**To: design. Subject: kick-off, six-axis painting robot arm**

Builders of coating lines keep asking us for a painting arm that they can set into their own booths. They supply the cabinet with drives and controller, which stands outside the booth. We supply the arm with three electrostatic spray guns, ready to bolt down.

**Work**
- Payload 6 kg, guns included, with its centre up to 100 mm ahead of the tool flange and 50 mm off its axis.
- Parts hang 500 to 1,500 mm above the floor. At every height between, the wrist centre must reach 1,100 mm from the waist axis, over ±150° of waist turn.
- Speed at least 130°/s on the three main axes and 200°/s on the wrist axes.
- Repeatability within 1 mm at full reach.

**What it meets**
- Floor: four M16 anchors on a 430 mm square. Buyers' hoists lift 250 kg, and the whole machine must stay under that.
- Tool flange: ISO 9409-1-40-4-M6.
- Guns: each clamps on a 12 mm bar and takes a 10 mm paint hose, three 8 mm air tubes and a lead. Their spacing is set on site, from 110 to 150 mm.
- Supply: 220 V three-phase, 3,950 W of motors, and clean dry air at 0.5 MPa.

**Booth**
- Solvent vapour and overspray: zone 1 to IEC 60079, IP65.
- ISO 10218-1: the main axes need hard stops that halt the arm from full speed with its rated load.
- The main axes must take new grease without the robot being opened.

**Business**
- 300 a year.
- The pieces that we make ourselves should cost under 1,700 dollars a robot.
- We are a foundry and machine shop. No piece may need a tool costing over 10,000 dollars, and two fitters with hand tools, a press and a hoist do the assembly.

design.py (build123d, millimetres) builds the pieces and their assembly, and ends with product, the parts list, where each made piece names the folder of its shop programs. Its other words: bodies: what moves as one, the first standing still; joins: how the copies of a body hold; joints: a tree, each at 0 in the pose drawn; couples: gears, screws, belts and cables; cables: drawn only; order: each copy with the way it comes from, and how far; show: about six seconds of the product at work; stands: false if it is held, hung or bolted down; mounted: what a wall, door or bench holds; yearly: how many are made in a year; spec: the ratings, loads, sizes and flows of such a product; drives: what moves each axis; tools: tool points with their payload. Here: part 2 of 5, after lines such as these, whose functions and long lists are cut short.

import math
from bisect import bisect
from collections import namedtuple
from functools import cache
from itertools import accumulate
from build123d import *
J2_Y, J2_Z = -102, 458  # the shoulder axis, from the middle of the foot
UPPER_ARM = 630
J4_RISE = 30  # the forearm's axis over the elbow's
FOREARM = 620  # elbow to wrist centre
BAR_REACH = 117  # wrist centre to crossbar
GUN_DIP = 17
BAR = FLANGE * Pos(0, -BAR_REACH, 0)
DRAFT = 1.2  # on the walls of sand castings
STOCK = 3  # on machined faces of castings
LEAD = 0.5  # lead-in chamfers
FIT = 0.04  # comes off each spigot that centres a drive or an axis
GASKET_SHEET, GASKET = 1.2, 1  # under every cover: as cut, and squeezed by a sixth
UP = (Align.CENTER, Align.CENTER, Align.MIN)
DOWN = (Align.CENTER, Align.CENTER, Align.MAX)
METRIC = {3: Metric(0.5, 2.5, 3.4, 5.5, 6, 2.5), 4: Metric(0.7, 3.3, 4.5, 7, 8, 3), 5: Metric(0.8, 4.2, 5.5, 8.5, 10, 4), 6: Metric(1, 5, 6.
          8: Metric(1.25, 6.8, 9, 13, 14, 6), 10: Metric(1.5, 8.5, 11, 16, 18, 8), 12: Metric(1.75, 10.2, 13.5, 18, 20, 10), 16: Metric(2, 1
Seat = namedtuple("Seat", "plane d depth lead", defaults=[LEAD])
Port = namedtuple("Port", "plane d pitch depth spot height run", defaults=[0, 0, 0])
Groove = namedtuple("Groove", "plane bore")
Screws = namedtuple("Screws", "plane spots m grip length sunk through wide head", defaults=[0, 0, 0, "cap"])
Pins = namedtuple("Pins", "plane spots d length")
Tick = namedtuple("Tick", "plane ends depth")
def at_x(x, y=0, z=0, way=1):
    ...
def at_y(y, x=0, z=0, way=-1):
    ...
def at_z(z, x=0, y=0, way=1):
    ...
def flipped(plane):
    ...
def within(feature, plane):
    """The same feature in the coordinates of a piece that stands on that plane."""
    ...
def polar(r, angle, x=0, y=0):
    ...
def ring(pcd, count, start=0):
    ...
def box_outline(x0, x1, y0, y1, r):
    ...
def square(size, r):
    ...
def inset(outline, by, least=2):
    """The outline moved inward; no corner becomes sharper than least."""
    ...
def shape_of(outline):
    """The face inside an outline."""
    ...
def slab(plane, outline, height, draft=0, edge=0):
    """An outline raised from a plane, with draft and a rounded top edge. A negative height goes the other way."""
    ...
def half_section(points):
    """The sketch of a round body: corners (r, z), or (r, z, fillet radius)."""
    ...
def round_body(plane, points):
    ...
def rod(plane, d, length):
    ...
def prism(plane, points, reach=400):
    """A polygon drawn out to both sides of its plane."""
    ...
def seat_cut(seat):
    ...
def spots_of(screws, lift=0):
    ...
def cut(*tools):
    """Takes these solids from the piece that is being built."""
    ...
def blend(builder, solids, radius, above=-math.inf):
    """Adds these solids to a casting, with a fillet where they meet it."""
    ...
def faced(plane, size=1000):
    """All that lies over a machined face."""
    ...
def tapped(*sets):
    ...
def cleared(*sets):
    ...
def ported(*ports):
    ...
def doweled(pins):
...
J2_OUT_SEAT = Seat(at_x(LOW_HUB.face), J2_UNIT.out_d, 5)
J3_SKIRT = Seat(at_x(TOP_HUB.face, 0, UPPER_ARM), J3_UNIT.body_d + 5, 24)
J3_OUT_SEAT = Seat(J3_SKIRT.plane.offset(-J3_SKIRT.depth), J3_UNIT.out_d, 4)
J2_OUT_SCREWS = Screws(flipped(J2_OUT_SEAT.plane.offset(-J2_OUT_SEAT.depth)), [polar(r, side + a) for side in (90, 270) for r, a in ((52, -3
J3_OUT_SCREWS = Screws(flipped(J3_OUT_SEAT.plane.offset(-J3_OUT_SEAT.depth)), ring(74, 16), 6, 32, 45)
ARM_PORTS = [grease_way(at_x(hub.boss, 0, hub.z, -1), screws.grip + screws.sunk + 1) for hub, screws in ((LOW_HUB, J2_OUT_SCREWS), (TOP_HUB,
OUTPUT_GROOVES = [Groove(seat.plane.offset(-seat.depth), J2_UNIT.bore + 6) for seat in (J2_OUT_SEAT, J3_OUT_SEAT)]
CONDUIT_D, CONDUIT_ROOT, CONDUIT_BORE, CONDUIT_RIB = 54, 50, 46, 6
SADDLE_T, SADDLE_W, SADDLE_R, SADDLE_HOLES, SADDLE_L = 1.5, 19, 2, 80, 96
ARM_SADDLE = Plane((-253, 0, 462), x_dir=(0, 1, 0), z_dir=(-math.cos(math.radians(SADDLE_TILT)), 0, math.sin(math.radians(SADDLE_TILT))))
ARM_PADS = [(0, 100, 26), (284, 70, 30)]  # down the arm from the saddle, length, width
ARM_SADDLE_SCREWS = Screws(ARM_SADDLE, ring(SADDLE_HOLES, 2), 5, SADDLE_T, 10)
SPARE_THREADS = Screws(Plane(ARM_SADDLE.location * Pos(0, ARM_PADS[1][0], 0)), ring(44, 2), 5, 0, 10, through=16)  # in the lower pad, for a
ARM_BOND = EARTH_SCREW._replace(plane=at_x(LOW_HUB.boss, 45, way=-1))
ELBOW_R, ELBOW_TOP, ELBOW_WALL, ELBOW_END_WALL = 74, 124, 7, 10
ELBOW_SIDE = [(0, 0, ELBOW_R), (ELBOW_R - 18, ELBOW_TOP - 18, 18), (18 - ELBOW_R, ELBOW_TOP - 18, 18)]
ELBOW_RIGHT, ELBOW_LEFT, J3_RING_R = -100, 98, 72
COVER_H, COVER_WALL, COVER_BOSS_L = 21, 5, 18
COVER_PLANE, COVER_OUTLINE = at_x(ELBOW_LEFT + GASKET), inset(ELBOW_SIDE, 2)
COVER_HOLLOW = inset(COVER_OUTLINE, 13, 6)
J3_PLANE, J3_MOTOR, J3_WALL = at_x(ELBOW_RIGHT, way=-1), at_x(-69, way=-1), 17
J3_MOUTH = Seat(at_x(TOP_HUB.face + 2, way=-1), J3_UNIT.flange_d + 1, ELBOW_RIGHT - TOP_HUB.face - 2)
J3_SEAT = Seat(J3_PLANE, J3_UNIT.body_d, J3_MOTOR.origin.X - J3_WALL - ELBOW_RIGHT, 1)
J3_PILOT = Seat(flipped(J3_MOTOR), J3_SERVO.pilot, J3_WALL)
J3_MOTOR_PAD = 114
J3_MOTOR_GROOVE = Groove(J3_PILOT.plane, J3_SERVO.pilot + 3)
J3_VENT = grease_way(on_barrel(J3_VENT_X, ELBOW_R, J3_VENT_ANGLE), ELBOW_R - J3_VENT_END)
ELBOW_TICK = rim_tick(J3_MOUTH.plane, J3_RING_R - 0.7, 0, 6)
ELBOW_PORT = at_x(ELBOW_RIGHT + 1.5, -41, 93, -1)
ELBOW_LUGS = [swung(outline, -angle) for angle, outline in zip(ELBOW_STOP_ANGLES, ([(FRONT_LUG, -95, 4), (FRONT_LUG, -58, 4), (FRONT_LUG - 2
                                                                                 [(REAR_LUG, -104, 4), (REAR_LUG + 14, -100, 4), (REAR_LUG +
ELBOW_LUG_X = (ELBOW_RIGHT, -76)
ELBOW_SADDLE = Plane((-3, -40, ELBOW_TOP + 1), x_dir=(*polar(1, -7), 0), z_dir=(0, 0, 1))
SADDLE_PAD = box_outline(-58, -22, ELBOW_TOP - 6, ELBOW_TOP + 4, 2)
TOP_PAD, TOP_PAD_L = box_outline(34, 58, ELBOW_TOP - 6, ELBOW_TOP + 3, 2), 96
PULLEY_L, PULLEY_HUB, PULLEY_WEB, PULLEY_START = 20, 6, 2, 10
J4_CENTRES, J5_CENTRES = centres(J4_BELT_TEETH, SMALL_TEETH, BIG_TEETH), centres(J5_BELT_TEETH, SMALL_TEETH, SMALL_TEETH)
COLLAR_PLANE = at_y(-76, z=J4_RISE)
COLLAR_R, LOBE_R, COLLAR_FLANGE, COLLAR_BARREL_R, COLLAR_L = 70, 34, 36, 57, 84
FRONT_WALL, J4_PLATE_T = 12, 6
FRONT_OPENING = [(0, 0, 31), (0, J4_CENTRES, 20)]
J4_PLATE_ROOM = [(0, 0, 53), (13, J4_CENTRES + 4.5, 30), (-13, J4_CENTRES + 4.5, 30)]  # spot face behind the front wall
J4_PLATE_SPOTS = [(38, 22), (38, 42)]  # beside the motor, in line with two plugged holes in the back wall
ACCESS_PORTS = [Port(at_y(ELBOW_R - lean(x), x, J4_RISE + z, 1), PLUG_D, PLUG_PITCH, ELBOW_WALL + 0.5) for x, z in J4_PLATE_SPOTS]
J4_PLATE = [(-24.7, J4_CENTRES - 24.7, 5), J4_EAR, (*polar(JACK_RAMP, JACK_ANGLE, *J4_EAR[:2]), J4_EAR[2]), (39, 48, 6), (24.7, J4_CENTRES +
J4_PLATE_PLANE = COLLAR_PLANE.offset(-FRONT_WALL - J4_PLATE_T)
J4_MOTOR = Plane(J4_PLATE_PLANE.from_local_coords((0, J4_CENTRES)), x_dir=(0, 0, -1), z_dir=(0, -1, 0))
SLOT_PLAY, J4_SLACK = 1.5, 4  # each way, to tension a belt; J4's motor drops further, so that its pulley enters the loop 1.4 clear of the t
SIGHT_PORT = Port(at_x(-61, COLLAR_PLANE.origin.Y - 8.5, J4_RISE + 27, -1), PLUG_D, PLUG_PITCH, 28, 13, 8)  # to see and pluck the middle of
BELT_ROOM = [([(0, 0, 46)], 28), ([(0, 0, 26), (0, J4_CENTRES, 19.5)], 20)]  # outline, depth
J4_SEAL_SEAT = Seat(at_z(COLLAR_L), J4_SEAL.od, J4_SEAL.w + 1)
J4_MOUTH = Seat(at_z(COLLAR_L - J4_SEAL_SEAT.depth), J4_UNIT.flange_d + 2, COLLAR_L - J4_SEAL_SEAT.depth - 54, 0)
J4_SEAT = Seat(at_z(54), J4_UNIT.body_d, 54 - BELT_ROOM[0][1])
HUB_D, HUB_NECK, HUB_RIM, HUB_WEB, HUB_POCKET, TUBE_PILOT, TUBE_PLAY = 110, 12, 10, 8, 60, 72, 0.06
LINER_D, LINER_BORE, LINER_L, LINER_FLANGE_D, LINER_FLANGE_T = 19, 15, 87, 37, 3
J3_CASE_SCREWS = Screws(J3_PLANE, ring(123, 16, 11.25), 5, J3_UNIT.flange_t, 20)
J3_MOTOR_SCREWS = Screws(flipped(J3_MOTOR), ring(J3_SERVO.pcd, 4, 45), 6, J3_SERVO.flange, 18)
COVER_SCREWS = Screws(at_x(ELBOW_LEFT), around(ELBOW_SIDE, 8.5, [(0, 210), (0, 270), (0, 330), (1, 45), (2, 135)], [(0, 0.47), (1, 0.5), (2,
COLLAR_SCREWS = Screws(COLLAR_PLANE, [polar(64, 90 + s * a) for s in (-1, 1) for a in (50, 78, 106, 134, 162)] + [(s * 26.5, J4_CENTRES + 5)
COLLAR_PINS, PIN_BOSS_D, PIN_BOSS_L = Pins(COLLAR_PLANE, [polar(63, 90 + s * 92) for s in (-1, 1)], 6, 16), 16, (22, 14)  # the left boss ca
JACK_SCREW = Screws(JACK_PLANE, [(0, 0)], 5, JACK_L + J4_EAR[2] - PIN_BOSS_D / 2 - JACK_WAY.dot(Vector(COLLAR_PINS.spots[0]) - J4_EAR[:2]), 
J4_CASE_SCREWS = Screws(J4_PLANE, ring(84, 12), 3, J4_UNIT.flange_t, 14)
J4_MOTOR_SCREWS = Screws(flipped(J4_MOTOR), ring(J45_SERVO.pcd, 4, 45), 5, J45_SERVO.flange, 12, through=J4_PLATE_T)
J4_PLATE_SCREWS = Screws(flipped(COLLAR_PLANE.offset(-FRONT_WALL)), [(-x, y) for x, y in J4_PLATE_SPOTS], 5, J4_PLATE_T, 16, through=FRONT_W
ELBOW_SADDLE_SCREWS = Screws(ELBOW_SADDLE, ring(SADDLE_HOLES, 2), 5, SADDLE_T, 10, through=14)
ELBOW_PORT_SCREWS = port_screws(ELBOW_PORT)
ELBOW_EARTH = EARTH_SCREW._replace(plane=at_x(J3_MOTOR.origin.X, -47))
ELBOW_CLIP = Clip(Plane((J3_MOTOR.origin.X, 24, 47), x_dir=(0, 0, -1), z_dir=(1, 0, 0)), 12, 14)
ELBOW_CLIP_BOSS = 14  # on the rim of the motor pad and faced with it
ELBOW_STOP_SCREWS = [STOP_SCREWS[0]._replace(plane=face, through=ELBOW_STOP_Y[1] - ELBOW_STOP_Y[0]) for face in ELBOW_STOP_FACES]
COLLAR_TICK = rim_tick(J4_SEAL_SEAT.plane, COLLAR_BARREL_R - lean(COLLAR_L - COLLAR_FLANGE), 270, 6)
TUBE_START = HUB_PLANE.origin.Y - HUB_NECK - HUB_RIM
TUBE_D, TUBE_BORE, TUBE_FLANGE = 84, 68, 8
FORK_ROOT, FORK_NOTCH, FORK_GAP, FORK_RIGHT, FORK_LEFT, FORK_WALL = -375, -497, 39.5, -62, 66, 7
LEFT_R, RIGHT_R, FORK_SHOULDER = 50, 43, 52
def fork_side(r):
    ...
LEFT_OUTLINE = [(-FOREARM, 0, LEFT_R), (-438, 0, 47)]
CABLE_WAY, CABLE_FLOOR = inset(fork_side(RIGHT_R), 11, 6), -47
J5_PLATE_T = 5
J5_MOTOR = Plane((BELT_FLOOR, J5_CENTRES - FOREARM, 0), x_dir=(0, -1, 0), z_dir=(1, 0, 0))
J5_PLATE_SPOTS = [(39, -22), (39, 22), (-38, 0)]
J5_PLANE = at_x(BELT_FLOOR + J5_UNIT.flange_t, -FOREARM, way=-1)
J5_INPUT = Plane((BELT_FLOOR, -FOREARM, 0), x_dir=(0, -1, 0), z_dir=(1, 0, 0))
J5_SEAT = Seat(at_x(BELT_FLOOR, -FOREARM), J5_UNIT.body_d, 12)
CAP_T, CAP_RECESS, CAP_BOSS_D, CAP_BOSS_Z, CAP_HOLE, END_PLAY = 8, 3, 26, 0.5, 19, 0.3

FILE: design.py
J5_SHAFT = J45_SERVO._replace(shaft_d=SHAFT_BEARING.d, shaft_l=26, key=Key(3, 1.8, 8))  # its pulley's end
COLLAR_D, COLLAR_TOP = 13, J5_UNIT.flange_t + CAP_BOSS_Z  # along the shaft from the belt bay's floor, as are the next
COLLAR_FOOT, WAVE_FOOT = COLLAR_TOP - 2.5, J5_UNIT.flange_t - J5_UNIT.out
WAVE_SEAT = J6_SERVO._replace(shaft_l=COLLAR_FOOT)
TRUNNION_SEAT = Seat(at_x(CABLE_FLOOR, -FOREARM, way=-1), 44, 10)
TRUNNION_D, TRUNNION_T, TRUNNION_BORE = 60, 3, 34
TUBE_SEAT = Seat(at_y(TUBE_START, way=1), TUBE_PILOT, 4)
PURGE_PORTS = [Port(at_z(47, x, -420), AIR_D, AIR_PITCH, 12, 17, 8) for x in (-22, 2)]
NOTCH_BEVEL, NOTCH_ANGLE = 51, 22  # the notch's rear edge: its height, and its slope
FORK_BOSSES, FORK_BOSS_X = [(-540, -20, 7), (-520, -6, 7)], -52  # for the earth screws
ROOT_CLIP = ELBOW_CLIP._replace(plane=Plane((30, -392, ELBOW_CLIP.reach), x_dir=(0, 0, 1), z_dir=(-1, 0, 0)))
CHEEK_CLIP = Clip(Plane((CABLE_FLOOR - 2, -491.5, 28), x_dir=(0, 0, 1), z_dir=(-1, 0, 0)), 9, 13)
COIL_ROOM, COIL_DEPTH = [CABLE_WAY[0], (-492, -26, 8), (-492, 26, 8)], 3.5  # milled in the cable cover, for the coil of the wrist's leads
BELT_PORT = Port(at_z(51, 56, -545), PLUG_D, PLUG_PITCH, 14, 22, 8)
SIDE_FLANGE, LEFT_CROWN, RIGHT_COVER_T, SIDE_WALL = 5, 19, 7, 4
BUMP = [(box_outline(-494, -396, -38, 38, 6), 0), (box_outline(-462, -401, -28, 28, 6), 31)]  # outline, height
LEFT_HOLLOW, RIGHT_HOLLOW = inset(LEFT_OUTLINE, 8 + SIDE_WALL), inset(BUMP[0][0], SIDE_WALL - 0.5, 4)
LEFT_PLANE, RIGHT_PLANE = at_x(FORK_LEFT + GASKET), at_x(FORK_RIGHT - GASKET)

TUBE_SCREWS = Screws(at_y(TUBE_START), ring(98, 12, 15), 4, TUBE_FLANGE, 16, through=HUB_RIM)
TUBE_PIN = Pins(TUBE_SCREWS.plane, [polar(49, 90)], 4, 10)
FORK_EARTH = EARTH_SCREW._replace(plane=at_x(FORK_BOSS_X, way=-1), spots=[(-y, z) for y, z, _ in FORK_BOSSES])
J5_CASE_SCREWS = Screws(J5_SEAT.plane, ring(71, 12, 15), 3, J5_UNIT.flange_t + CAP_T - 3, 20, sunk=3, through=10)
J5_MOTOR_SCREWS = Screws(flipped(J5_MOTOR), ring(J45_SERVO.pcd, 4, 45), 5, J45_SERVO.flange, 12, through=J5_PLATE_T)
J5_PLATE_SCREWS = Screws(J5_MOTOR, J5_PLATE_SPOTS, 4, J5_PLATE_T, 14, through=10)
TRUNNION_SCREWS = Screws(TRUNNION_SEAT.plane, ring(51, 4, 45), 3, TRUNNION_T, 10, through=9, head="flat")
LEFT_SCREWS = Screws(at_x(FORK_LEFT), around(LEFT_OUTLINE, 4.5, [(0, 120), (0, 180), (0, 240), (1, -60), (1, 0), (1, 60)], [(run, third / 3) for run in (0, 1) for third in (1, 2)]), 3, GASKET + SIDE_FLANGE, 12)
RIGHT_SCREWS = Screws(at_x(FORK_RIGHT, way=-1), [(-y, z) for y, z in around(fork_side(RIGHT_R), 7, [(0, 180), (2, 315), (3, 45)], [(0, 0.45), (1, 0.25), (3, 0.75), (4, 0.55)])], 3, 4.5, 10, sunk=4)

# ---------------------------------------------------------------- wrist, J6 and the tool
WRIST_HALF, WRIST_WALL, NOSE_D, NOSE_Y = 38, 6, 74, -44
WRIST_SIDE = [(0, 0, 43), (68, -28, 9), (68, 28, 9)]
WRIST_TAIL, WRIST_TAIL_HALF = box_outline(56, 85, -34, 34, 5), 35
WRIST_ROOM_X = (-29, 24)
PLUG_WAY, PLUG_WAY_W = box_outline(-29, -10, -29, 29, 3), 24  # cored behind the nose, for the J6 motor's plugs to pass
J5_ON_WRIST = at_x(J5_PLANE.origin.X, way=-1)
J5_OUT_SEAT = Seat(at_x(WRIST_HALF), J5_UNIT.out_d, 7)
BEARING_SEAT = Seat(at_x(-WRIST_HALF, way=-1), J5_BEARING.od - BEARING_GRIP, J5_SEAL.w + J5_BEARING.w)
BEARING_HOLE = Seat(BEARING_SEAT.plane.offset(-BEARING_SEAT.depth), 48.5, 4, 0)
BEARING_BOSS_D, BEARING_BOSS_L = 62, 13
WRIST_TICK = rim_tick(BEARING_SEAT.plane, WRIST_SIDE[0][2] - lean(WRIST_HALF), 0, 2)
LEAD_WAY = box_outline(-16, 14, 10, 34, 3)  # cored through the bearing's shoulder: J6's leads lie still in it, 7 wide beside the motor
TAIL_SEAT = Seat(J5_OUT_SEAT.plane.offset(-J5_OUT_SEAT.depth), TAIL_BEARING.od, TAIL_BEARING.w + END_PLAY)
TAIL_HOLE, TAIL_BOSS = Seat(TAIL_SEAT.plane.offset(-TAIL_SEAT.depth), 14, 5, 0), (22, 2)
WRIST_EARTH, WRIST_BOSS_D = EARTH_SCREW._replace(plane=at_y(73, -16, -16)), 12
ADAPTER_T, ADAPTER_D, ADAPTER_L, ADAPTER_PLAY = 5, 55, 14, 0.15
NOSE_SEAT = Seat(at_y(NOSE_Y), ADAPTER_D, ADAPTER_L + 2)
J6_MOTOR = at_y(NOSE_Y + ADAPTER_L)
J6_MOTOR_GROOVE = Groove(flipped(J6_MOTOR), J6_SERVO.pilot + 3)
J6_PLANE = at_y(NOSE_Y - ADAPTER_T)
# The wrist's leads are tied to a spool on the J5 axis, which a steel arm on the J6 adapter holds beside the motor
SPOOL_ARM_X, SPOOL_ARM_T, SPOOL_ARM_W, SPOOL_ARM_IN, SPOOL_ARM_PLAY = -J6_SERVO.frame / 2 - 0.5, 3, 12, 8.5, 0.2
SPOOL_ARM_PLANE = at_x(SPOOL_ARM_X, way=-1)
SPOOL_ARM = box_outline(-7, SPOOL_ARM_IN - J6_MOTOR.origin.Y, -SPOOL_ARM_W / 2, SPOOL_ARM_W / 2, 3.5)
SPOOL_SLOT = inset(box_outline(-14, SPOOL_ARM_IN - J6_MOTOR.origin.Y, -SPOOL_ARM_W / 2, SPOOL_ARM_W / 2, 3.5), -SPOOL_ARM_PLAY / 2)
SPOOL_PLANE = SPOOL_ARM_PLANE.offset(SPOOL_ARM_T)
SPOOL_D, SPOOL_NECK, SPOOL_CONE, SPOOL_L, SPOOL_HORNS = 24, 18, (20, 40), 42, 2
SPOOL_TIE_Z, SPOOL_TIE_W, SPOOL_TIE_T = 12, 2.5, 1
# The earth wire, the purge tube, the encoder lead and the power lead: each one's diameter, its lane in the coil, its angle on the spool's neck, and its lay in the cheek's clip
Lane = namedtuple("Lane", "d x angle lay")
LANES = [Lane(EARTH_WIRE, -52.1, 90, (3.2, 0)), Lane(PURGE_TUBE, -55.6, 116, (2.5, 69)), Lane(SIGNAL_D, -59.8, 139, (2.5, 291)), Lane(J6_SERVO.lead_d, -64, 162, (2.5, 180))]
NOSE_RING_L = 14.5
TOOL_PLANE = J6_PLANE.offset(J6_UNIT.out)
TOOL_D, TOOL_T, TOOL_FACE_D, TOOL_PILOT, TOOL_STEP, TOOL_PCD, TOOL_PIN = 56, 12, 50, 25, 6, 40, 6  # ISO 9409-1-40-4-M6: 50 h8 outside and a 25 H7 recess, both 6 deep
TOOL_RECESS, TOOL_SEAT = Seat(at_z(TOOL_T), TOOL_PILOT, TOOL_STEP), Seat(at_z(-2, way=-1), J6_UNIT.out_d, 2)  # the web between them shuts the reducer's bore
NOSE_TICK = Tick(at_z(NOSE_RING_L), [(0, TOOL_D / 2 + 1), (0, NOSE_D / 2 + 1)], 0.5)
TOOL_TICK = rim_tick(TOOL_SEAT.plane, TOOL_D / 2, 90, 6)
HOLDER_PLANE = TOOL_PLANE.offset(TOOL_T)
HOLDER_T, POST_D, POST_FLATS, POST_L, FLATS_FROM = 11, 28, 20, 52, 24
BAR_D, BAR_L, BAR_END, BAR_HOLE, NUT_H = 12, 500, 256, 12.5, 10.8
BAR_HEIGHT = BAR_REACH + HOLDER_PLANE.origin.Y

J5_OUT_SCREWS = Screws(flipped(TAIL_SEAT.plane), ring(32, 8, 22.5), 3, 5, 10, sunk=3)
SPOOL_ARM_SCREW = Screws(SPOOL_ARM_PLANE, [(SPOOL_ARM_IN / 2 - J6_MOTOR.origin.Y, 0)], 3, SPOOL_ARM_T, 8, through=-SPOOL_ARM_X - J6_SERVO.pilot / 2 + 0.2)
SPOOL_SCREW = Screws(SPOOL_PLANE, [(0, 0)], 4, 27, 30, sunk=SPOOL_L - 27, through=SPOOL_ARM_T)
J6_MOTOR_SCREWS = Screws(flipped(J6_MOTOR), ring(J6_SERVO.pcd, 4, 45), 3, J6_SERVO.flange, 10)
NOSE_SCREWS = Screws(NOSE_SEAT.plane, ring(63, 8, 22.5), 3, 16, 22, sunk=3.5)
J6_OUT_SCREWS = Screws(TOOL_PLANE, ring(33, 8, 22.5), 3, 8, 14, sunk=4)
HOLDER_SCREWS = Screws(HOLDER_PLANE, ring(TOOL_PCD, 4, 45), 6, 5, 14, sunk=6, through=TOOL_T + 2)
TOOL_PIN_SPOT = polar(TOOL_PCD / 2, 90)
HOLDER_EARTH = EARTH_SCREW._replace(plane=at_y(HOLDER_PLANE.origin.Y - HOLDER_T, 21))

GUN_MID, GUN_PITCH, GUN_W = 57, 156, 34
GUNS = [BAR * Pos(GUN_MID + k * GUN_PITCH, 0, 0) * Rot(GUN_DIP, 0, 0) for k in (-1, 0, 1)]
GUN_BACK, GUN_JOINT, GUN_NOSE, NOZZLE_Z, NEEDLE_Z = 20, -84, -204, 38, 54
GUN_RING_D, GUN_RING_L, NEEDLE_SLOT = 50, 23, (-125, -98)
PAINT_INLET = Plane((0, -191, 54), x_dir=(1, 0, 0), z_dir=(0, *polar(1, 72)))
PAINT_NUT_TOP = 34
TRIGGER_PORT = at_z(NEEDLE_Z + GUN_W / 2, 0, -28)
HORN_TURNS = (90, 0, 0)
TRIGGER_TURNS = (55, 90, 135)  # each swivel elbow points toward the forearm
THROTTLES = [Plane((s * GUN_W / 2, -49, NEEDLE_Z), x_dir=(0, *polar(1, 38)), z_dir=(s, 0, 0)) for s in (-1, 1)]
LEAD_SOCKET, LEAD_SOCKET_L = at_y(GUN_BACK, z=27, way=1), 28
ELBOW_AXIS, ELBOW_REACH, THROTTLE_AXIS, THROTTLE_REACH, AIR_THREAD, TUBE_IN = 21, 22, 9, 27, 6, 8
AIR_TUBE, PAINT_HOSE, TIE_D, TIE_T = 8, 10, 41, 3
TIES = [Plane(at, x_dir=(1, 0, 0), z_dir=way) for at, way in (((-2, -208, 108), (0, 1, 0.35)), ((4, -394, 93), (0, 1, 0)), ((12, -455, 100), (0, 1, -0.2)))]  # round the hoses, over the forearm
PURGE_TURN = 90


def end_screw(motor, servo, web, length):
    """The screw that draws a gear or pulley onto a shaft's end."""
    return Screws(motor.offset(servo.shaft_l), [(0, 0)], servo.end_m, web, length)


J2_END_SCREW, J3_END_SCREW = end_screw(J2_MOTOR, J2_SERVO, 28, 40), end_screw(J3_MOTOR, J3_SERVO, 28, 40)
J4_END_SCREW, J5_END_SCREW, J5_INPUT_SCREW = (end_screw(p, shaft, PULLEY_WEB, 10) for p, shaft in ((J4_MOTOR, J45_SERVO), (J5_MOTOR, J45_SERVO), (J5_INPUT, J5_SHAFT)))
J6_END_SCREW = end_screw(J6_MOTOR, J6_SERVO, 2, 8)


# ================================================================ pedestal
def make_floor_plate():
    with BuildPart() as plate:
        with BuildSketch():
            RectangleRounded(FLOOR_W, FLOOR_W, 20)
            with GridLocations(ANCHOR_PITCH, ANCHOR_PITCH, 2, 2):
                Circle(ANCHOR_D / 2, mode=Mode.SUBTRACT)
            RectangleRounded(PEDESTAL_W - 80, PEDESTAL_W - 80, WINDOW_R, mode=Mode.SUBTRACT)
        extrude(amount=FLOOR_T)
    return plate.part


def make_pedestal_wall():
    with BuildPart() as wall:
        with BuildSketch():
            with Locations((-PEDESTAL_WALL / 2, 0)):  # the four walls chase each other round the corners
                Rectangle(PEDESTAL_W - PEDESTAL_WALL, WALL_H)
            RectangleRounded(WINDOW_W, WALL_H - 2 * WINDOW_MARGIN, WINDOW_R, mode=Mode.SUBTRACT)
        extrude(amount=PEDESTAL_WALL)
    return wall.part


def make_pedestal_top():
    with BuildPart() as top:
        Box(PEDESTAL_W, PEDESTAL_W, PEDESTAL_TOP, align=DOWN)
        Hole(LID_HOLE / 2)
        tapped(FOOT_BOLTS)
        with Locations(*DOWEL_SPOTS):
            Hole(DOWEL_D / 2, DOWEL_L / 2)
    return top.part


# ================================================================ base
def quarter_turns(shape):
    return [shape.rotate(Axis.Z, 90 * k) for k in range(4)]


@cache
def base_skin():
    boss = J1_TRACK.d / 2 + STOCK
    with BuildPart() as skin:
        add(slab(at_z(-STOCK), square(FOOT_W, FOOT_R), FOOT_T + STOCK, 2, 3))
        blend(skin, quarter_turns(slab(at_z(FOOT_T - 4), CORNER_PAD, FOOT_PAD - FOOT_T + 6, 3)), 2)
        revolve(half_section([(0, 10), (DRUM_R + 7.5, 10), (DRUM_R + 7.5, FOOT_T - 0.5), (DRUM_R, FOOT_T + 0.5, 6), (DRUM_R - lean(DRUM_H), DRUM_H, 8),
                              (boss + 0.6, DRUM_H), (boss, BOSS_TOP + STOCK), (0, BOSS_TOP + STOCK)]), Axis.Z)
        blend(skin, [slab(at_z(DRUM_H - 2), pad, MARK_PAD_H + 2, 5, 2) for pad in DRUM_PADS], 1.5)
        add(slab(at_z(DRUM_H), J1_BLOCK, J1_BLOCK_H, DRAFT, 1))
        blend(skin, slab(at_z(-STOCK), PLUG_BOX, PLUG_BOX_H + STOCK, DRAFT, 5), 4, FOOT_PAD + 5)
    return skin.part


@cache
def base_room():
    r, deck = DRUM_R - DRUM_WALL, DRUM_H - DECK_T
    with BuildPart() as room:
        revolve(half_section([(0, -STOCK), (r + 0.5, -STOCK), (r - lean(deck - FOOT_T), deck, 3), (0, deck)]), Axis.Z)
        cut(*(slab(at_z(GEAR_PAD_Z - STOCK), pad, 20) for pad in (inset(GEAR_CASE, -1), [EARTH_BOSS], *EAR_PADS)))
        add(rod(at_z(GEAR_PAD_Z - 10), DECK_BORE - 2 * STOCK, BOSS_TOP + STOCK - GEAR_PAD_Z + 10))
        add(slab(PLUG_PLANE.offset(8), PLUG_WINDOW, -78))
        add(slab(PLUG_PLANE.offset(-17), inset(PLUG_WINDOW, -11), -56))
    return room.part


def make_base():
    with BuildPart() as base:
        add(base_skin())
        cut(base_room())
        cut(faced(at_z(0, way=-1)), faced(at_z(BOSS_TOP)))
        cut(faced(PLUG_PLANE))
        cut(*quarter_turns(slab(at_z(FOOT_PAD), inset(CORNER_PAD, -1), STOCK)))
        cut(*(slab(at_z(GEAR_PAD_Z), inset(pad, -2), -STOCK - 1) for pad in (GEAR_CASE, [EARTH_BOSS], *EAR_PADS)))
        r = (J1_TRACK.d + TRACK_GRIP) / 2
        cut(round_body(Plane.XY, [(r, DRUM_H), (r + 6, DRUM_H), (r + 6, BOSS_TOP), (r - LEAD, BOSS_TOP), (r, BOSS_TOP - LEAD)]))
        cut(seat_cut(CARRIER_SEAT), seat_cut(DECK_HOLE))
        cleared(FOOT_BOLTS, CARRIER_SCREWS)
        tapped(GEAR_CASE_SCREWS, PLATE_SCREWS, LID_SCREWS, EARTH_SCREW, TERMINAL_SCREW, BRACKET_SCREWS, LIFT_THREADS)
        located(GEAR_CASE_PINS)
        located(FOOT_PINS)
        ported(J1_INLET)
        with Locations(*DOWEL_HOLES):
            Hole(DOWEL_D / 2, FOOT_PAD + 1)
    return base.part

def track_profile(track):
    """The lip comes on over the top edge, and the ring goes on by its bottom one."""
    inner, outer = track.d / 2, track.od / 2
    return [(inner + LEAD, 0), (outer, 0), (outer, track.w - 2), (outer - 0.75, track.w), (inner, track.w), (inner, LEAD)]


def make_seal_track(track):
    with BuildPart() as sleeve:
        revolve(half_section(track_profile(track)), Axis.Z)
    return sleeve.part


def make_base_lid():
    with BuildPart() as lid:
        Cylinder(LID_D / 2, LID_T, align=UP)
        cleared(within(LID_SCREWS, LID_SCREWS.plane.offset(GASKET)))
    return lid.part


def make_connector_plate():
    with BuildPart() as plate:
        extrude(shape_of(PLUG_PLATE), amount=PLUG_PLATE_T)
        for spot, entry in ENTRIES:
            with Locations(spot):
                Hole((entry.d + ENTRY_PLAY) / 2)
        with Locations(EARTH_STUD_SPOT):
            Hole(EARTH_STUD[0] / 2)
        cleared(within(PLATE_SCREWS, PLATE_PLANE))
        ported(PURGE_IN, PURGE_OUT)
    return plate.part


def bracket_web():
    with BuildSketch() as web:
        Polygon(*BRACKET_WEB, align=None)
        fillet([corner for corner in web.vertices() if corner.Y < BRACKET_TOP], BRACKET_R)
        for socket in (POWER_SOCKET, ENCODER_SOCKET):
            with Locations(socket.spot):
                Circle((socket.rear_d + SOCKET_PLAY) / 2, mode=Mode.SUBTRACT)
    return web.sketch


def bracket_leg(width, length):
    """A leg that leaves the web along x and is bent down."""
    inside = BRACKET_FLAT + BRACKET_R
    with BuildPart() as leg:
        extrude(half_section([(0, 0), (inside, 0, BRACKET_R), (inside, -length), (inside + BRACKET_T, -length), (inside + BRACKET_T, BRACKET_T, BRACKET_R + BRACKET_T), (0, BRACKET_T)]), amount=width / 2, both=True)
    return leg.part


def make_socket_bracket():
    with BuildPart() as bracket:
        extrude(bracket_web(), amount=BRACKET_T)
        with Locations(*(Pos(side * EAR_X, BRACKET_TOP) * Rot(0, 0, 90) for side in (-1, 1))):
            add(bracket_leg(EAR_W, EAR_L))
        with Locations(Pos(-BRACKET_HALF, WING_Y) * Rot(0, 0, 180)):
            add(bracket_leg(WING_W, WING_L))
        cut(*(rod(at_z(0, *spot), STANDOFF_D, BRACKET_T) for spot in STANDOFF_SPOTS))
        cleared(within(BRACKET_SCREWS, BRACKET_PLANE))
        tapped(*(within(screws, BRACKET_PLANE) for screws in (POWER_SCREWS, SOCKET_SCREWS, BASE_CLIP_SCREW)))
    return bracket.part


def gasket(outline, opening, screws, plane):
    with BuildPart() as sheet:
        with BuildSketch():
            add(shape_of(outline))
            add(shape_of(opening), mode=Mode.SUBTRACT)
            holes = [(spot.position.X, spot.position.Y) for spot in spots_of(within(screws, plane))]
            with Locations(*holes):
                Circle(METRIC[screws.m].clear / 2, mode=Mode.SUBTRACT)
        extrude(amount=GASKET_SHEET)
    return sheet.part


def make_connector_gasket():
    return gasket(PLUG_PLATE, PLUG_WINDOW, PLATE_SCREWS, PLUG_PLANE)


def make_lid_gasket():
    return gasket([(0, 0, LID_D / 2)], [(0, 0, DRUM_R - DRUM_WALL)], LID_SCREWS, LID_SCREWS.plane)


def make_battery_board():  # keeps the six encoders' turn counts while the power is off
    with BuildPart() as board:
        Box(BOARD_W, BOARD_H, BOARD_T, align=UP)
        with Locations(*BOARD_HOLES):
            Hole(1.6)
        with Locations(*CELL_SPOTS), Locations(*CELL_PEGS):
            Hole(CELL_PEG_D / 2)
    return board.part


CHANNEL = [(x, 0, GREASE_CHANNEL[0] / 2) for x in (GREASE_X, 5 - GEAR_ROOM[0][2])]


def make_gear_case():
    with BuildPart() as case:
        extrude(shape_of(GEAR_CASE), amount=GEAR_CASE_H)
        cut(slab(at_z(GEAR_FLOOR), GEAR_ROOM, GEAR_CASE_H))
        cut(seat_cut(J1_PILOT), seat_cut(TUBE_SEAL_SEAT), seat_cut(TUBE_HOLE))
        cleared(within(GEAR_CASE_SCREWS, GEAR_CASE_PLANE))
        tapped(within(J1_MOTOR_SCREWS, GEAR_CASE_PLANE))
        doweled(within(GEAR_CASE_PINS, GEAR_CASE_PLANE))
        cut(slab(at_z(GEAR_CASE_H), CHANNEL, -GREASE_CHANNEL[1]))
        grooved(J1_MOTOR_GROOVE)
    return case.part


def gear_face(teeth):
    """Involute teeth of 20 degrees with bevelled roots, one of them on the x axis."""
    pitch, pressure = MODULE * teeth / 2, math.radians(20)
    base, tip, root = pitch * math.cos(pressure), pitch + MODULE, pitch - 1.25 * MODULE
    involute = lambda r: math.tan(math.acos(min(base / r, 1))) - math.acos(min(base / r, 1))
    half = lambda r: math.degrees((math.pi * MODULE - 2 * BACKLASH) / (4 * pitch) + involute(pitch) - involute(r))
    low = root + 0.25 * MODULE
    radii, foot, edges = [low + (tip - low) * k / 5 for k in range(6)], half(low) + math.degrees(0.15 * MODULE / root), []
    for k in range(teeth):
        mid, after = 360 * k / teeth, 360 * (k + 1) / teeth
        rise, fall = ([polar(r, mid + side * half(r)) for r in radii] for side in (-1, 1))
        edges += [Edge.make_line(polar(root, mid - foot), rise[0]), Edge.make_spline([Vector(p) for p in rise]), Edge.make_three_point_arc(rise[-1], polar(tip, mid), fall[-1]),
                  Edge.make_spline([Vector(p) for p in fall[::-1]]), Edge.make_line(fall[0], polar(root, mid + foot)), Edge.make_line(polar(root, mid + foot), polar(root, after - foot))]
    return Face(Wire(edges))


def keyway(servo, length):
    """The slot in a hub for that motor's key."""
    return Solid.make_box(servo.shaft_d / 2 + servo.key.w - servo.key.sunk + 0.3, servo.key.w, length, Plane((0, -servo.key.w / 2, 0)))


def make_j1_pinion():
    with BuildPart() as pinion:
        Cylinder(PINION_HUB_D / 2, PINION_HUB_L, align=UP)
        extrude(at_z(PINION_HUB_L) * gear_face(PINION_TEETH), amount=GEAR_W, dir=(0, 0, 1))
        Hole(J1_SERVO.shaft_d / 2)
        cut(keyway(J1_SERVO, PINION_HUB_L + GEAR_W))
        cut(rod(at_y(0, z=PINION_HUB_L / 2), SET_SCREW[0], PINION_HUB_D))
    return pinion.part


def make_j1_wheel():
    with BuildPart() as wheel:
        extrude(gear_face(WHEEL_TEETH), amount=GEAR_W, dir=(0, 0, 1))
        add(rod(at_z(GEAR_W), WHEEL_HUB_D, WHEEL_HUB_L))
        Hole(SLEEVE_BORE / 2)
        cut(seat_cut(Seat(at_z(GEAR_W + WHEEL_HUB_L), J1_BEARING.d, WHEEL_HUB_L + SLEEVE_SUNK)))
        cleared(within(WHEEL_SCREWS, WHEEL_PLANE))
    return wheel.part


GUIDE_FOOT = GEAR_CASE_PLANE.origin.Z - NECK_ROOF
GUIDE_PROFILE = [(GUIDE_BORE / 2 + 1, GUIDE_FOOT), (TUBE_SEAL.d / 2 - 1, GUIDE_FOOT), (TUBE_SEAL.d / 2, GUIDE_FOOT + GUIDE_LEAD), (TUBE_SEAL.d / 2, -GUIDE_FLANGE_T), (GUIDE_FLANGE_D / 2, -GUIDE_FLANGE_T),
                 (GUIDE_FLANGE_D / 2, 0), ((TUBE_SEAL.d - FIT) / 2, 0), ((TUBE_SEAL.d - FIT) / 2, GUIDE_SEAT.depth - LEAD), (TUBE_SEAL.d / 2 - LEAD, GUIDE_SEAT.depth),
                 (GUIDE_BORE / 2 + 1, GUIDE_SEAT.depth), (GUIDE_BORE / 2, GUIDE_SEAT.depth - 1), (GUIDE_BORE / 2, GUIDE_FOOT + 1)]


def make_cable_guide():  # takes the harness through J1 and keeps the grease in
    with BuildPart() as guide:
        revolve(half_section(GUIDE_PROFILE), Axis.Z)
        cleared(within(GUIDE_SCREWS, at_z(NECK_ROOF)))
        grooved(GUIDE_GROOVE)
    return guide.part


BUSH_R, BUSH_FREE_R, BUSH_L = (GUIDE_BORE + BUSH_GRIP) / 2, (GUIDE_BORE - BUSH_PLAY) / 2, GUIDE_SEAT.depth - GUIDE_FOOT + BUSH_OUT
BUSH_PROFILE = [(BUSH_BORE / 2 + 1.5, -BUSH_L), (BUSH_FREE_R - LEAD, -BUSH_L), (BUSH_FREE_R, LEAD - BUSH_L), (BUSH_FREE_R, -BUSH_BAND - 1), (BUSH_R, -BUSH_BAND), (BUSH_R, 0),
                (BUSH_LIP_D / 2, 0), (BUSH_LIP_D / 2, BUSH_LIP), (BUSH_BORE / 2 + 3, BUSH_LIP), (BUSH_BORE / 2, -1), (BUSH_BORE / 2, BUSH_OUT - BUSH_L)]


def make_guide_bush():
    with BuildPart() as bush:
        revolve(half_section(BUSH_PROFILE), Axis.Z)
    return bush.part


# ================================================================ turret
def stop_lug_outline(angle, inner):
    """A turret lug seen along J2, from the height inner outward; it thickens toward its root."""
    way, r, face, top = math.copysign(1, angle), 3, ARM_LUG_HALF + PAD_T, STOP_RADII[1]
    corners = [(face + r, inner + r), (face + r, top - r), (face + STOP_LUG_T - r, top - r), (face + STOP_LUG_T - r + (top - inner) / 4, inner + r)]
    return swung([(-way * y, z, r) for y, z in corners][::int(way)], angle, J2_Y, J2_Z)


def hatch_outline(length, low, high):
    """A band along the turret's back, seen along J2; low and high are measured from the hatch's seat."""
    corners = [HATCH_PLANE.from_local_coords((0, v, w)) for v, w, _ in box_outline(-length / 2, length / 2, low, high, 4)]
    return [(corner.Y, corner.Z, 4) for corner in corners]


def harness_port(plane):
    """The seat of a port plate, and the window behind it."""
    cut(slab(plane, inset(PORT_PLATE, -1), 4), rod(plane, PORT_WINDOW, -14))


@cache
def turret_skin():
    with BuildPart() as skin:
        add(slab(at_x(0), TURRET_SIDE, TURRET_LEFT + STOCK, DRAFT))
        add(slab(at_x(0), TURRET_SIDE, TURRET_RIGHT, DRAFT))
        add(slab(at_x(TURRET_RIGHT), inset(TURRET_SIDE[:1], lean(-TURRET_RIGHT)), J2_MOUTH.plane.origin.X - STOCK - TURRET_RIGHT, DRAFT))
        blend(skin, round_body(Plane.XY, [(0, NECK_Z - STOCK - 2), (NECK_R - 5, NECK_Z - STOCK + 0.5), (NECK_R, NECK_Z + 8, 12), (NECK_R, NECK_TOP), (0, NECK_TOP)]), 6)
        add([slab(at_x(0), hatch_outline(HATCH_L, -HATCH_RISE - 6, STOCK + 1), end, DRAFT) for end in HATCH_X])
        add(slab(at_x(TOP_RIB_END), TOP_RIB, J2_MOUTH.plane.origin.X - STOCK - TOP_RIB_END))
        for angle in STOP_ANGLES:
            add(slab(at_x(STOP_LUG_X[1]), stop_lug_outline(angle, BARREL_R - 50), J2_MOUTH.plane.origin.X + 1 - STOP_LUG_X[1]))
            add(slab(at_x(STOP_LUG_X[1]), stop_lug_outline(angle, STOP_RADII[0] - 5), STOP_LUG_X[0] - STOP_LUG_X[1]))
        add(slab(at_x(LUG_RIB_END), LUG_RIB, STOP_LUG_X[1] - LUG_RIB_END - 2))
        add([slab(at_x(0), THROAT, way * TURRET_RIGHT, DRAFT, 3) for way in (-1, 1)])
        add([slab(at_x(0), J1_LUG, way * J1_LUG_W / 2, DRAFT) for way in (-1, 1)])
        add(slab(at_x(TURRET_RIGHT), [BOND_BOSS], -BOND_BOSS_H - 2, 5))
    return skin.part


@cache
def turret_room():
    wall, inside = J2_MOTOR.origin.X, inset(TURRET_SIDE, TURRET_WALL + 1.5)
    with BuildPart() as room:
        add(slab(at_x(TURRET_LEFT - CAP_LIP_L), inside, TURRET_RIGHT + TURRET_WALL + 1 - TURRET_LEFT + CAP_LIP_L, edge=5))
        add(slab(at_x(TURRET_LEFT + STOCK), inset(TURRET_SIDE, CAP_LIP + 2), -CAP_LIP_L - 2 * STOCK))
        add(slab(at_x(TURRET_RIGHT + TURRET_WALL + 1), inset(THROAT, TURRET_WALL + 1.5, 5), -2 * (TURRET_RIGHT + TURRET_WALL + 1)) - faced(at_z(NECK_FLOOR, way=-1)))
        cut(rod(at_z(NECK_FLOOR), 2 * NECK_R - 4, -60))
        add(rod(at_z(NECK_FLOOR), 2 * (NECK_R - TURRET_WALL - 1), J2_Z - NECK_FLOOR - 60))
        cut(round_body(flipped(J2_MOTOR), [(0, STOCK), (J2_MOTOR_PAD / 2 - 2, STOCK), (J2_MOTOR_PAD / 2 - 2, -3), (90, -3), (BARREL_R - 8, -24), (BARREL_R - 8, -60), (0, -60)]))
        cut(rod(J2_VENT.plane, 22, -J2_VENT.run), slab(TURRET_CLIP.plane, CLIP_BOSS, -10))
        for seat in (J2_MOUTH, J2_SEAT, J1_SEAT, SKIRT_BORE):
            add(rod(seat.plane.offset(STOCK - seat.depth), seat.d - 2 * STOCK, seat.depth + (12 if seat is SKIRT_BORE else 0)))
        add(rod(J2_MOTOR.offset(-6), J2_SERVO.pilot - 2 * STOCK, 30))
        add(rod(GUIDE_SEAT.plane.offset(6), GUIDE_SEAT.d - 2 * STOCK, -24))
        add(slab(HATCH_PLANE.offset(STOCK + 2), HATCH_WINDOW, -HATCH_RISE - 23))
    return room.part


def make_turret():
    with BuildPart() as turret:
        add(turret_skin())
        cut(turret_room())
        cut(faced(at_x(TURRET_LEFT), 1400), faced(SKIRT_SEAT.plane))
        cut(rod(J2_MOUTH.plane, 2 * STOP_RADII[0] - 1, 2 * STOCK))
        cut(slab(at_x(J2_MOUTH.plane.origin.X), inset(TOP_RIB, -1), -2 * STOCK))
        cut(rod(J2_PILOT.plane, J2_MOTOR_PAD, 2 * STOCK))
        cut(faced(HATCH_PLANE))
        harness_port(TURRET_PORT)
        cut(rod(TURRET_BOND.plane, 2 * BOND_BOSS[2] + 2, STOCK), slab(FINGER_PLANE, FINGER_SEAT, STOCK + 1))
        for seat in (J2_MOUTH, J2_SEAT, J2_PILOT, SKIRT_SEAT, SKIRT_BORE, J1_SEAT, GUIDE_SEAT):
            cut(seat_cut(seat))
        tapped(J1_CASE_SCREWS, GUIDE_SCREWS, FINGER_SCREWS, clip_screw(TURRET_CLIP), J2_CASE_SCREWS, J2_MOTOR_SCREWS, CAP_SCREWS, HATCH_SCREWS, TURRET_PORT_SCREWS, TURRET_EARTH, TURRET_BOND, *STOP_SCREWS)
        ported(J1_VENT, J2_VENT)
        grooved(J2_MOTOR_GROOVE)
    return turret.part


def make_hatch():
    with BuildPart() as hatch:
        extrude(shape_of(HATCH), amount=HATCH_T)
        cleared(within(HATCH_SCREWS, HATCH_PLANE.offset(GASKET)))
    return hatch.part


def make_hatch_gasket():
    return gasket(HATCH, HATCH_WINDOW, HATCH_SCREWS, HATCH_PLANE)


@cache
def make_port_plate():
    with BuildPart() as plate:
        extrude(shape_of(PORT_PLATE), amount=PORT_PLATE_T)
        Hole(GLAND_D / 2)
        cleared(port_screws(at_z(-GASKET)))
    return plate.part


@cache
def make_port_gasket():
    return gasket(PORT_PLATE, [(0, 0, PORT_WINDOW / 2)], port_screws(Plane.XY), Plane.XY)


@cache
def make_zero_mark():  # an axis stands at zero when the ticks of two of these line up
    with BuildPart() as mark:
        Box(MARK_L, MARK_W, MARK_T, align=UP)
        with Locations((0, 0, MARK_T)):
            Box(0.2, MARK_W, 0.3, align=DOWN, mode=Mode.SUBTRACT)
    return mark.part


def cap_skin():
    with BuildPart() as skin:
        add(slab(at_z(-STOCK), CAP_OUTLINE, CAP_RIM + STOCK, 2, 4))
        for outline, height, edge in CAP_STEPS:
            add(slab(at_z(0), outline, height, 3, edge))
        ledges = [f for f in skin.faces().filter_by(Plane.XY) if f.inner_wires()]
        fillet([edge for ledge in ledges for edge in ledge.inner_wires()[0].edges()], 3)
    return skin.part


def cap_room():
    with BuildPart() as room:
        for outline, height, edge in CAP_STEPS:
            add(slab(at_z(-STOCK), inset(outline, CAP_WALL), height + STOCK - CAP_WALL, 3, edge - CAP_WALL))
    return room.part


def make_shoulder_cap():
    with BuildPart() as cap:
        add(cap_skin())
        cut(cap_room())
        cut(faced(at_z(0, way=-1), 1400))
        cleared(within(CAP_SCREWS, CAP_PLANE))
    return cap.part


def make_shoulder_gasket():
    return gasket(inset(CAP_OUTLINE, 0.5), inset(TURRET_SIDE, CAP_LIP + 2), CAP_SCREWS, at_x(TURRET_LEFT))


def make_stop_pad():
    with BuildPart() as pad:
        with BuildSketch():
            RectangleRounded(PAD_W, PAD_H, 3)
        extrude(amount=PAD_T)
        cleared(within(STOP_SCREWS[0], STOP_SCREWS[0].plane))
    return pad.part


def make_stop_finger():  # it tapers, so that it yields along its length
    half, root = FINGER_HEAD[0] / 2, -FINGER_HEAD[1] / 2
    side = [(FINGER_TIP / 2, -FINGER_L), (FINGER_TIP / 2, FINGER_FLAT - FINGER_L), (FINGER_ROOT / 2, root), (half, root), (half, -root)]
    with BuildPart() as finger:
        with BuildSketch() as blank:
            Polygon(*side, *((-x, y) for x, y in side[::-1]), align=None)
            fillet([corner for corner in blank.vertices() if corner.Y >= root], FINGER_T / 2)
        extrude(amount=FINGER_T)
        cleared(within(FINGER_SCREWS, FINGER_PLANE))
    return finger.part


# ================================================================ upper arm
def arm_section(z, half, inner, outer, mid, slope):
    """The arm's outline across its length: widest on the plane mid, and leaning in from there by slope."""
    edges = []
    for high, power in zip((outer - mid, inner - mid), ARM_FULLNESS):
        draw, turns = slope * abs(high), [k * math.pi / 400 for k in range(401)]
        rise = [abs(math.sin(t)) ** (2 / power) if 0 < k < 400 else 0 for k, t in enumerate(turns)]
        fine = [Vector(-mid - high * r, (half - draw * r) * math.copysign(abs(math.cos(t)) ** (2 / power), math.cos(t)), z) for t, r in zip(turns, rise)]
        run = [0, *accumulate((b - a).length for a, b in zip(fine, fine[1:]))]
        spots = [(bisect(run, s := run[-1] * k / 16) - 1, s) for k in range(1, 16)]
        points = [fine[0], *(fine[i] + (fine[i + 1] - fine[i]) * ((s - run[i]) / (run[i + 1] - run[i])) for i, s in spots), fine[-1]]
        ways = [Vector(-way * high, -draw, 0).normalized() * (run[-1] / 16) for way in (1, -1)]
        edges.append(Edge.make_spline(points, ways, parameters=list(range(17)), scale=False))
    return Wire(edges)


def arm_loft(wall, mid):
    """A smooth body through the arm's rows, at even steps."""
    curves = [Edge.make_spline([Vector(row[0], row[k]) for row in ARM_ROWS], parameters=[row[0] for row in ARM_ROWS]) for k in (1, 2, 3)]
    rows = [[curve.position_at(k / 14) for curve in curves] for k in range(15)]
    return Solid.make_loft([arm_section(half.X, half.Y - wall, inner.Y + wall, outer.Y - wall, mid, math.tan(math.radians(2))) for half, inner, outer in rows])


def arm_pad(down, length, width):
    face = ARM_SADDLE.shift_origin(ARM_SADDLE.from_local_coords((0, down * math.copysign(1, -ARM_SADDLE.y_dir.Z))))
    return slab(face.offset(-40), box_outline(-length / 2 - 3.5, length / 2 + 3.5, -width / 2 - 3.5, width / 2 + 3.5, 12), 40, 5, 2)


@cache
def arm_skin():
    """The outside with both scoops still filled."""
    with BuildPart() as skin:
        add(arm_loft(0, ARM_PARTING))
        for hub, reach in ((LOW_HUB, 100), (TOP_HUB, 66)):
            back = hub.face + STOCK + ARM_PARTING
            add(round_body(at_x(-ARM_PARTING, 0, hub.z), [(0, back), (hub.r - lean(back), back), (hub.r, 0), (hub.r - lean(reach), -reach), (0, -reach)]))
        add(slab(at_x(-168), box_outline(-ARM_LUG_HALF - 0.5, ARM_LUG_HALF + 0.5, 95, 141.5, 4), 168 + LOW_HUB.face - 1, DRAFT))
        add(slab(at_x(LOW_HUB.face - 3), ARM_LUG, ARM_LUG_END - LOW_HUB.face + 3, DRAFT))
        add(slab(at_x(-152), ELBOW_STOP, 152 + ELBOW_STOP_END, DRAFT))
        blend(skin, [arm_pad(*pad) for pad in ARM_PADS], 3)
        cut(slab(J3_SKIRT.plane.offset(STOCK), [(0, 0, J3_SKIRT.d / 2 - 2)], -J3_SKIRT.depth, 3))
    return skin.part


def hub_spider(hub):
    """The bolt boss and the ribs that stand in a hub's cup."""
    with BuildPart() as spider:
        Cylinder(hub.boss_r, hub.floor - hub.boss + STOCK + 2, align=UP)
        with Locations(*(Rot(0, 0, angle) * Pos(hub.cup_r / 2 + 2, 0, 0) for angle in hub.ribs)):
            Box(hub.cup_r, RIB_T, hub.floor - hub.boss, align=UP)
    return spider.part.moved(at_x(hub.floor + 2, 0, hub.z, -1).location)


@cache
def arm_room():
    with BuildPart() as room:
        add(arm_loft(ARM_WALL, ARM_PARTING + 10))
        cut(rod(at_x(TOP_HUB.floor + 1, 0, UPPER_ARM), 2 * TOP_HUB.r - 3, 50))
        cut(*(arm_pad(*pad).moved(Pos(ARM_SADDLE.z_dir * 20)) for pad in ARM_PADS[:1]))
        cut(slab(at_x(ELBOW_STOP_BACKING[0]), inset(ELBOW_STOP, -12), ELBOW_STOP_BACKING[1] - ELBOW_STOP_BACKING[0], edge=6))
        for hub, top in ((LOW_HUB, -274), (TOP_HUB, -240)):
            add(slab(at_x(top, 0, hub.z), [(0, 0, hub.cup_r)], hub.floor - top, edge=4))
        cut(hub_spider(LOW_HUB), hub_spider(TOP_HUB))
    return room.part


def arm_scoops():
    return [prism(Plane.XZ, scoop) for scoop in (LOW_SCOOP, TOP_SCOOP)]

def make_upper_arm():
    with BuildPart() as arm:
        add(arm_skin())
        cut(*arm_scoops())
        cut(arm_room())
        for hub in (LOW_HUB, TOP_HUB):
            cut(rod(at_x(hub.face, 0, hub.z), 2 * hub.r + 2, 2 * STOCK), rod(at_x(hub.boss, 0, hub.z), 2 * hub.boss_r + 2, -2 * STOCK))
        for seat in (J2_OUT_SEAT, J3_SKIRT, J3_OUT_SEAT):
            cut(seat_cut(seat))
        cut(*(slab(face, box_outline(-PAD_W, PAD_W, -PAD_H / 2 - 6, PAD_H / 2 + 6, 6), 5) for face in ELBOW_STOP_FACES))
        cleared(J2_OUT_SCREWS, J3_OUT_SCREWS)
        tapped(ARM_SADDLE_SCREWS, SPARE_THREADS, ELBOW_STOP_SCREWS[0], ARM_BOND)
        ported(*ARM_PORTS)
        grooved(*OUTPUT_GROOVES)
    return arm.part


def make_saddle():
    r, mid, t, bend = CONDUIT_ROOT / 2, CONDUIT_D / 2, SADDLE_T, SADDLE_R
    with BuildPart() as saddle:
        with BuildSketch(Plane.XZ) as section:
            with BuildLine():
                for s in (-1, 1):
                    Polyline((s * (r + t), mid), (s * (r + t), t), (s * SADDLE_L / 2, t), (s * SADDLE_L / 2, 0), (s * r, 0), (s * r, mid))
                for radius in (r, r + t):
                    ThreePointArc((radius, mid), (0, mid + radius), (-radius, mid))
            make_face()
            for x, y, radius in ((r + t, t, bend), (r, 0, bend + t)):
                fillet([section.vertices().sort_by_distance((s * x, y, 0))[0] for s in (-1, 1)], radius)
        extrude(amount=SADDLE_W / 2, both=True)
        cleared(within(ARM_SADDLE_SCREWS, ARM_SADDLE))
    return saddle.part


# ================================================================ elbow
@cache
def elbow_skin():
    front = COLLAR_PLANE.origin.Y - STOCK - 1
    with BuildPart() as pad:
        add([rod(COLLAR_PLANE.offset(-48), 2 * COLLAR_R, 60), rod(at_y(COLLAR_PLANE.origin.Y + 14, z=J4_RISE + J4_CENTRES), 2 * LOBE_R, 26)])
        cut(prism(Plane.XY, [(-100, front + lean(100)), (0, front), (100, front + lean(100)), (100, -200), (-100, -200)]))
    with BuildPart() as skin:
        add(slab(at_x(0), ELBOW_SIDE, ELBOW_LEFT + STOCK, DRAFT))
        add(slab(at_x(0), ELBOW_SIDE, ELBOW_RIGHT, DRAFT, 5))
        blend(skin, pad.part, 3)
        blend(skin, [slab(at_x(ELBOW_LUG_X[1]), lug, ELBOW_LUG_X[0] - ELBOW_LUG_X[1] + 1, DRAFT) for lug in ELBOW_LUGS], 3)
        add(slab(at_x(ELBOW_RIGHT + 6), [(0, 0, J3_RING_R - 0.2)], J3_MOUTH.plane.origin.X - STOCK - ELBOW_RIGHT - 6, DRAFT))
        add([slab(at_x(0), SADDLE_PAD, way * 54, DRAFT) for way in (-1, 1)])
        add([slab(at_x(0), TOP_PAD, way * TOP_PAD_L / 2, DRAFT) for way in (-1, 1)])
    return skin.part


@cache
def elbow_room():
    with BuildPart() as room:
        add(slab(at_x(ELBOW_LEFT + STOCK), inset(ELBOW_SIDE, ELBOW_WALL + 0.5), ELBOW_RIGHT + ELBOW_END_WALL - ELBOW_LEFT - STOCK, edge=4))
        cut(*(rod(Plane(spot).offset(STOCK), 13, -COVER_BOSS_L - STOCK) for spot in spots_of(COVER_SCREWS)))
        cut(round_body(flipped(J3_MOTOR), [(0, STOCK), (J3_MOTOR_PAD / 2 - 2, STOCK), (J3_MOTOR_PAD / 2 - 2, -2), (ELBOW_R - 5, -6), (ELBOW_R - 5, -30), (0, -30)]))
        cut(rod(ELBOW_CLIP.plane.offset(STOCK), ELBOW_CLIP_BOSS, -3 * STOCK))
        cut(slab(COLLAR_PLANE, inset(J4_PLATE_ROOM, 2), -FRONT_WALL - 2))
        cut(*(rod(Plane(spot), PIN_BOSS_D, -length) for spot, length in zip(spots_of(COLLAR_PINS), PIN_BOSS_L)))
        for seat in (J3_MOUTH, J3_SEAT):
            add(rod(seat.plane.offset(STOCK - seat.depth), seat.d - 2 * STOCK, seat.depth))
        add(rod(J3_MOTOR.offset(-6), J3_SERVO.pilot - 2 * STOCK, 26))
    return room.part


def make_elbow_housing():
    with BuildPart() as housing:
        add(elbow_skin())
        cut(elbow_room())
        cut(faced(at_x(ELBOW_LEFT)), faced(J3_MOUTH.plane))
        cut(faced(ELBOW_SADDLE, 130))
        cut(slab(COLLAR_PLANE, [(0, 0, COLLAR_R + 2), (0, J4_CENTRES, LOBE_R + 2)], 2 * STOCK))
        cut(rod(J3_PILOT.plane, J3_MOTOR_PAD, 2 * STOCK), rod(ELBOW_CLIP.plane, ELBOW_CLIP_BOSS + 2, 2 * STOCK))
        for seat in (J3_MOUTH, J3_SEAT, J3_PILOT):
            cut(seat_cut(seat))
        cut(slab(COLLAR_PLANE, FRONT_OPENING, -FRONT_WALL - 4))
        cut(slab(J4_PLATE_PLANE, J4_PLATE_ROOM, J4_PLATE_T))
        harness_port(ELBOW_PORT)
        tapped(J3_CASE_SCREWS, J3_MOTOR_SCREWS, COVER_SCREWS, COLLAR_SCREWS, J4_PLATE_SCREWS, JACK_SCREW, ELBOW_SADDLE_SCREWS, ELBOW_PORT_SCREWS, ELBOW_EARTH, clip_screw(ELBOW_CLIP))
        ported(J3_VENT, *ACCESS_PORTS)
        doweled(COLLAR_PINS)
        ticked(ELBOW_TICK)
        grooved(J3_MOTOR_GROOVE)
    return housing.part


def elbow_cover_skin():
    return slab(at_z(-STOCK), COVER_OUTLINE, COVER_H + STOCK, 2, 9)


def elbow_cover_room():
    return slab(at_z(-STOCK), COVER_HOLLOW, COVER_H + STOCK - COVER_WALL, 5, 3)


def make_elbow_cover():
    with BuildPart() as cover:
        add(elbow_cover_skin())
        cut(elbow_cover_room())
        cut(faced(at_z(0, way=-1)))
        cleared(within(COVER_SCREWS, COVER_PLANE))
    return cover.part


def make_elbow_gasket():
    return gasket(COVER_OUTLINE, inset(COVER_OUTLINE, 12, 6), COVER_SCREWS, at_x(ELBOW_LEFT))


@cache
def collar_skin():
    with BuildPart() as skin:
        add(slab(at_z(-STOCK), [(0, 0, COLLAR_R)], COLLAR_FLANGE + STOCK, DRAFT, 1.5))
        add(slab(at_z(-STOCK), [(0, J4_CENTRES, LOBE_R)], COLLAR_FLANGE + STOCK - 0.5, DRAFT, 8))
        add(slab(at_z(COLLAR_FLANGE - 1), [(0, 0, COLLAR_BARREL_R)], COLLAR_L + STOCK - COLLAR_FLANGE + 1, DRAFT))
    return skin.part


@cache
def collar_room():
    with BuildPart() as room:
        add([slab(at_z(-STOCK), inset(outline, 2), depth) for outline, depth in BELT_ROOM])
        add([rod(at_z(0), J4_SEAT.d - 2 * STOCK, COLLAR_L), rod(at_z(COLLAR_L + STOCK), J4_MOUTH.d - 2 * STOCK, J4_SEAT.plane.origin.Z - COLLAR_L)])
    return room.part


def make_collar():
    with BuildPart() as collar:
        add(collar_skin())
        cut(collar_room())
        cut(faced(at_z(0, way=-1)), faced(J4_SEAL_SEAT.plane))
        for outline, depth in BELT_ROOM:
            cut(slab(at_z(0), outline, depth))
        for seat in (J4_SEAL_SEAT, J4_MOUTH, J4_SEAT):
            cut(seat_cut(seat))
        cleared(within(COLLAR_SCREWS, COLLAR_PLANE))
        tapped(within(J4_CASE_SCREWS, COLLAR_PLANE))
        located(within(COLLAR_PINS, COLLAR_PLANE))
        ported(within(SIGHT_PORT, COLLAR_PLANE))
        ticked(COLLAR_TICK)
    return collar.part


def make_j4_motor_plate():
    with BuildPart() as plate:
        with BuildSketch():
            add(shape_of(J4_PLATE))
            with Locations((0, J4_CENTRES)):
                Circle(J45_SERVO.pilot / 2 + 0.2, mode=Mode.SUBTRACT)
            with Locations(*J4_PLATE_SPOTS), Locations((0, (J4_SLACK - SLOT_PLAY) / 2)):
                SlotCenterToCenter(J4_SLACK + SLOT_PLAY, METRIC[J4_PLATE_SCREWS.m].clear, rotation=90, mode=Mode.SUBTRACT)
        extrude(amount=J4_PLATE_T)
        tapped(within(J4_MOTOR_SCREWS, J4_PLATE_PLANE))
    return plate.part


HUB_TOP, HUB_SEAT_R = HUB_NECK + HUB_RIM, (J4_TRACK.d + TRACK_GRIP) / 2
HUB_PROFILE = [(J4_UNIT.out_d / 2 + LEAD, -2), (HUB_SEAT_R - LEAD, -2), (HUB_SEAT_R, LEAD - 2), (HUB_SEAT_R, HUB_NECK), (HUB_D / 2, HUB_NECK), (HUB_D / 2, HUB_TOP),
               ((TUBE_PILOT - TUBE_PLAY) / 2, HUB_TOP), ((TUBE_PILOT - TUBE_PLAY) / 2, HUB_TOP + 3 - LEAD), (TUBE_PILOT / 2 - LEAD, HUB_TOP + 3), (HUB_POCKET / 2, HUB_TOP + 3), (HUB_POCKET / 2, HUB_WEB),
               (LINER_D / 2, HUB_WEB), (LINER_D / 2, 2), (LINER_FLANGE_D / 2, 2), (LINER_FLANGE_D / 2, 0), (J4_UNIT.out_d / 2, 0), (J4_UNIT.out_d / 2, LEAD - 2)]
LINER_TOP, LINER_R = HUB_WEB + LINER_FLANGE_T, LINER_D / 2 - 0.1
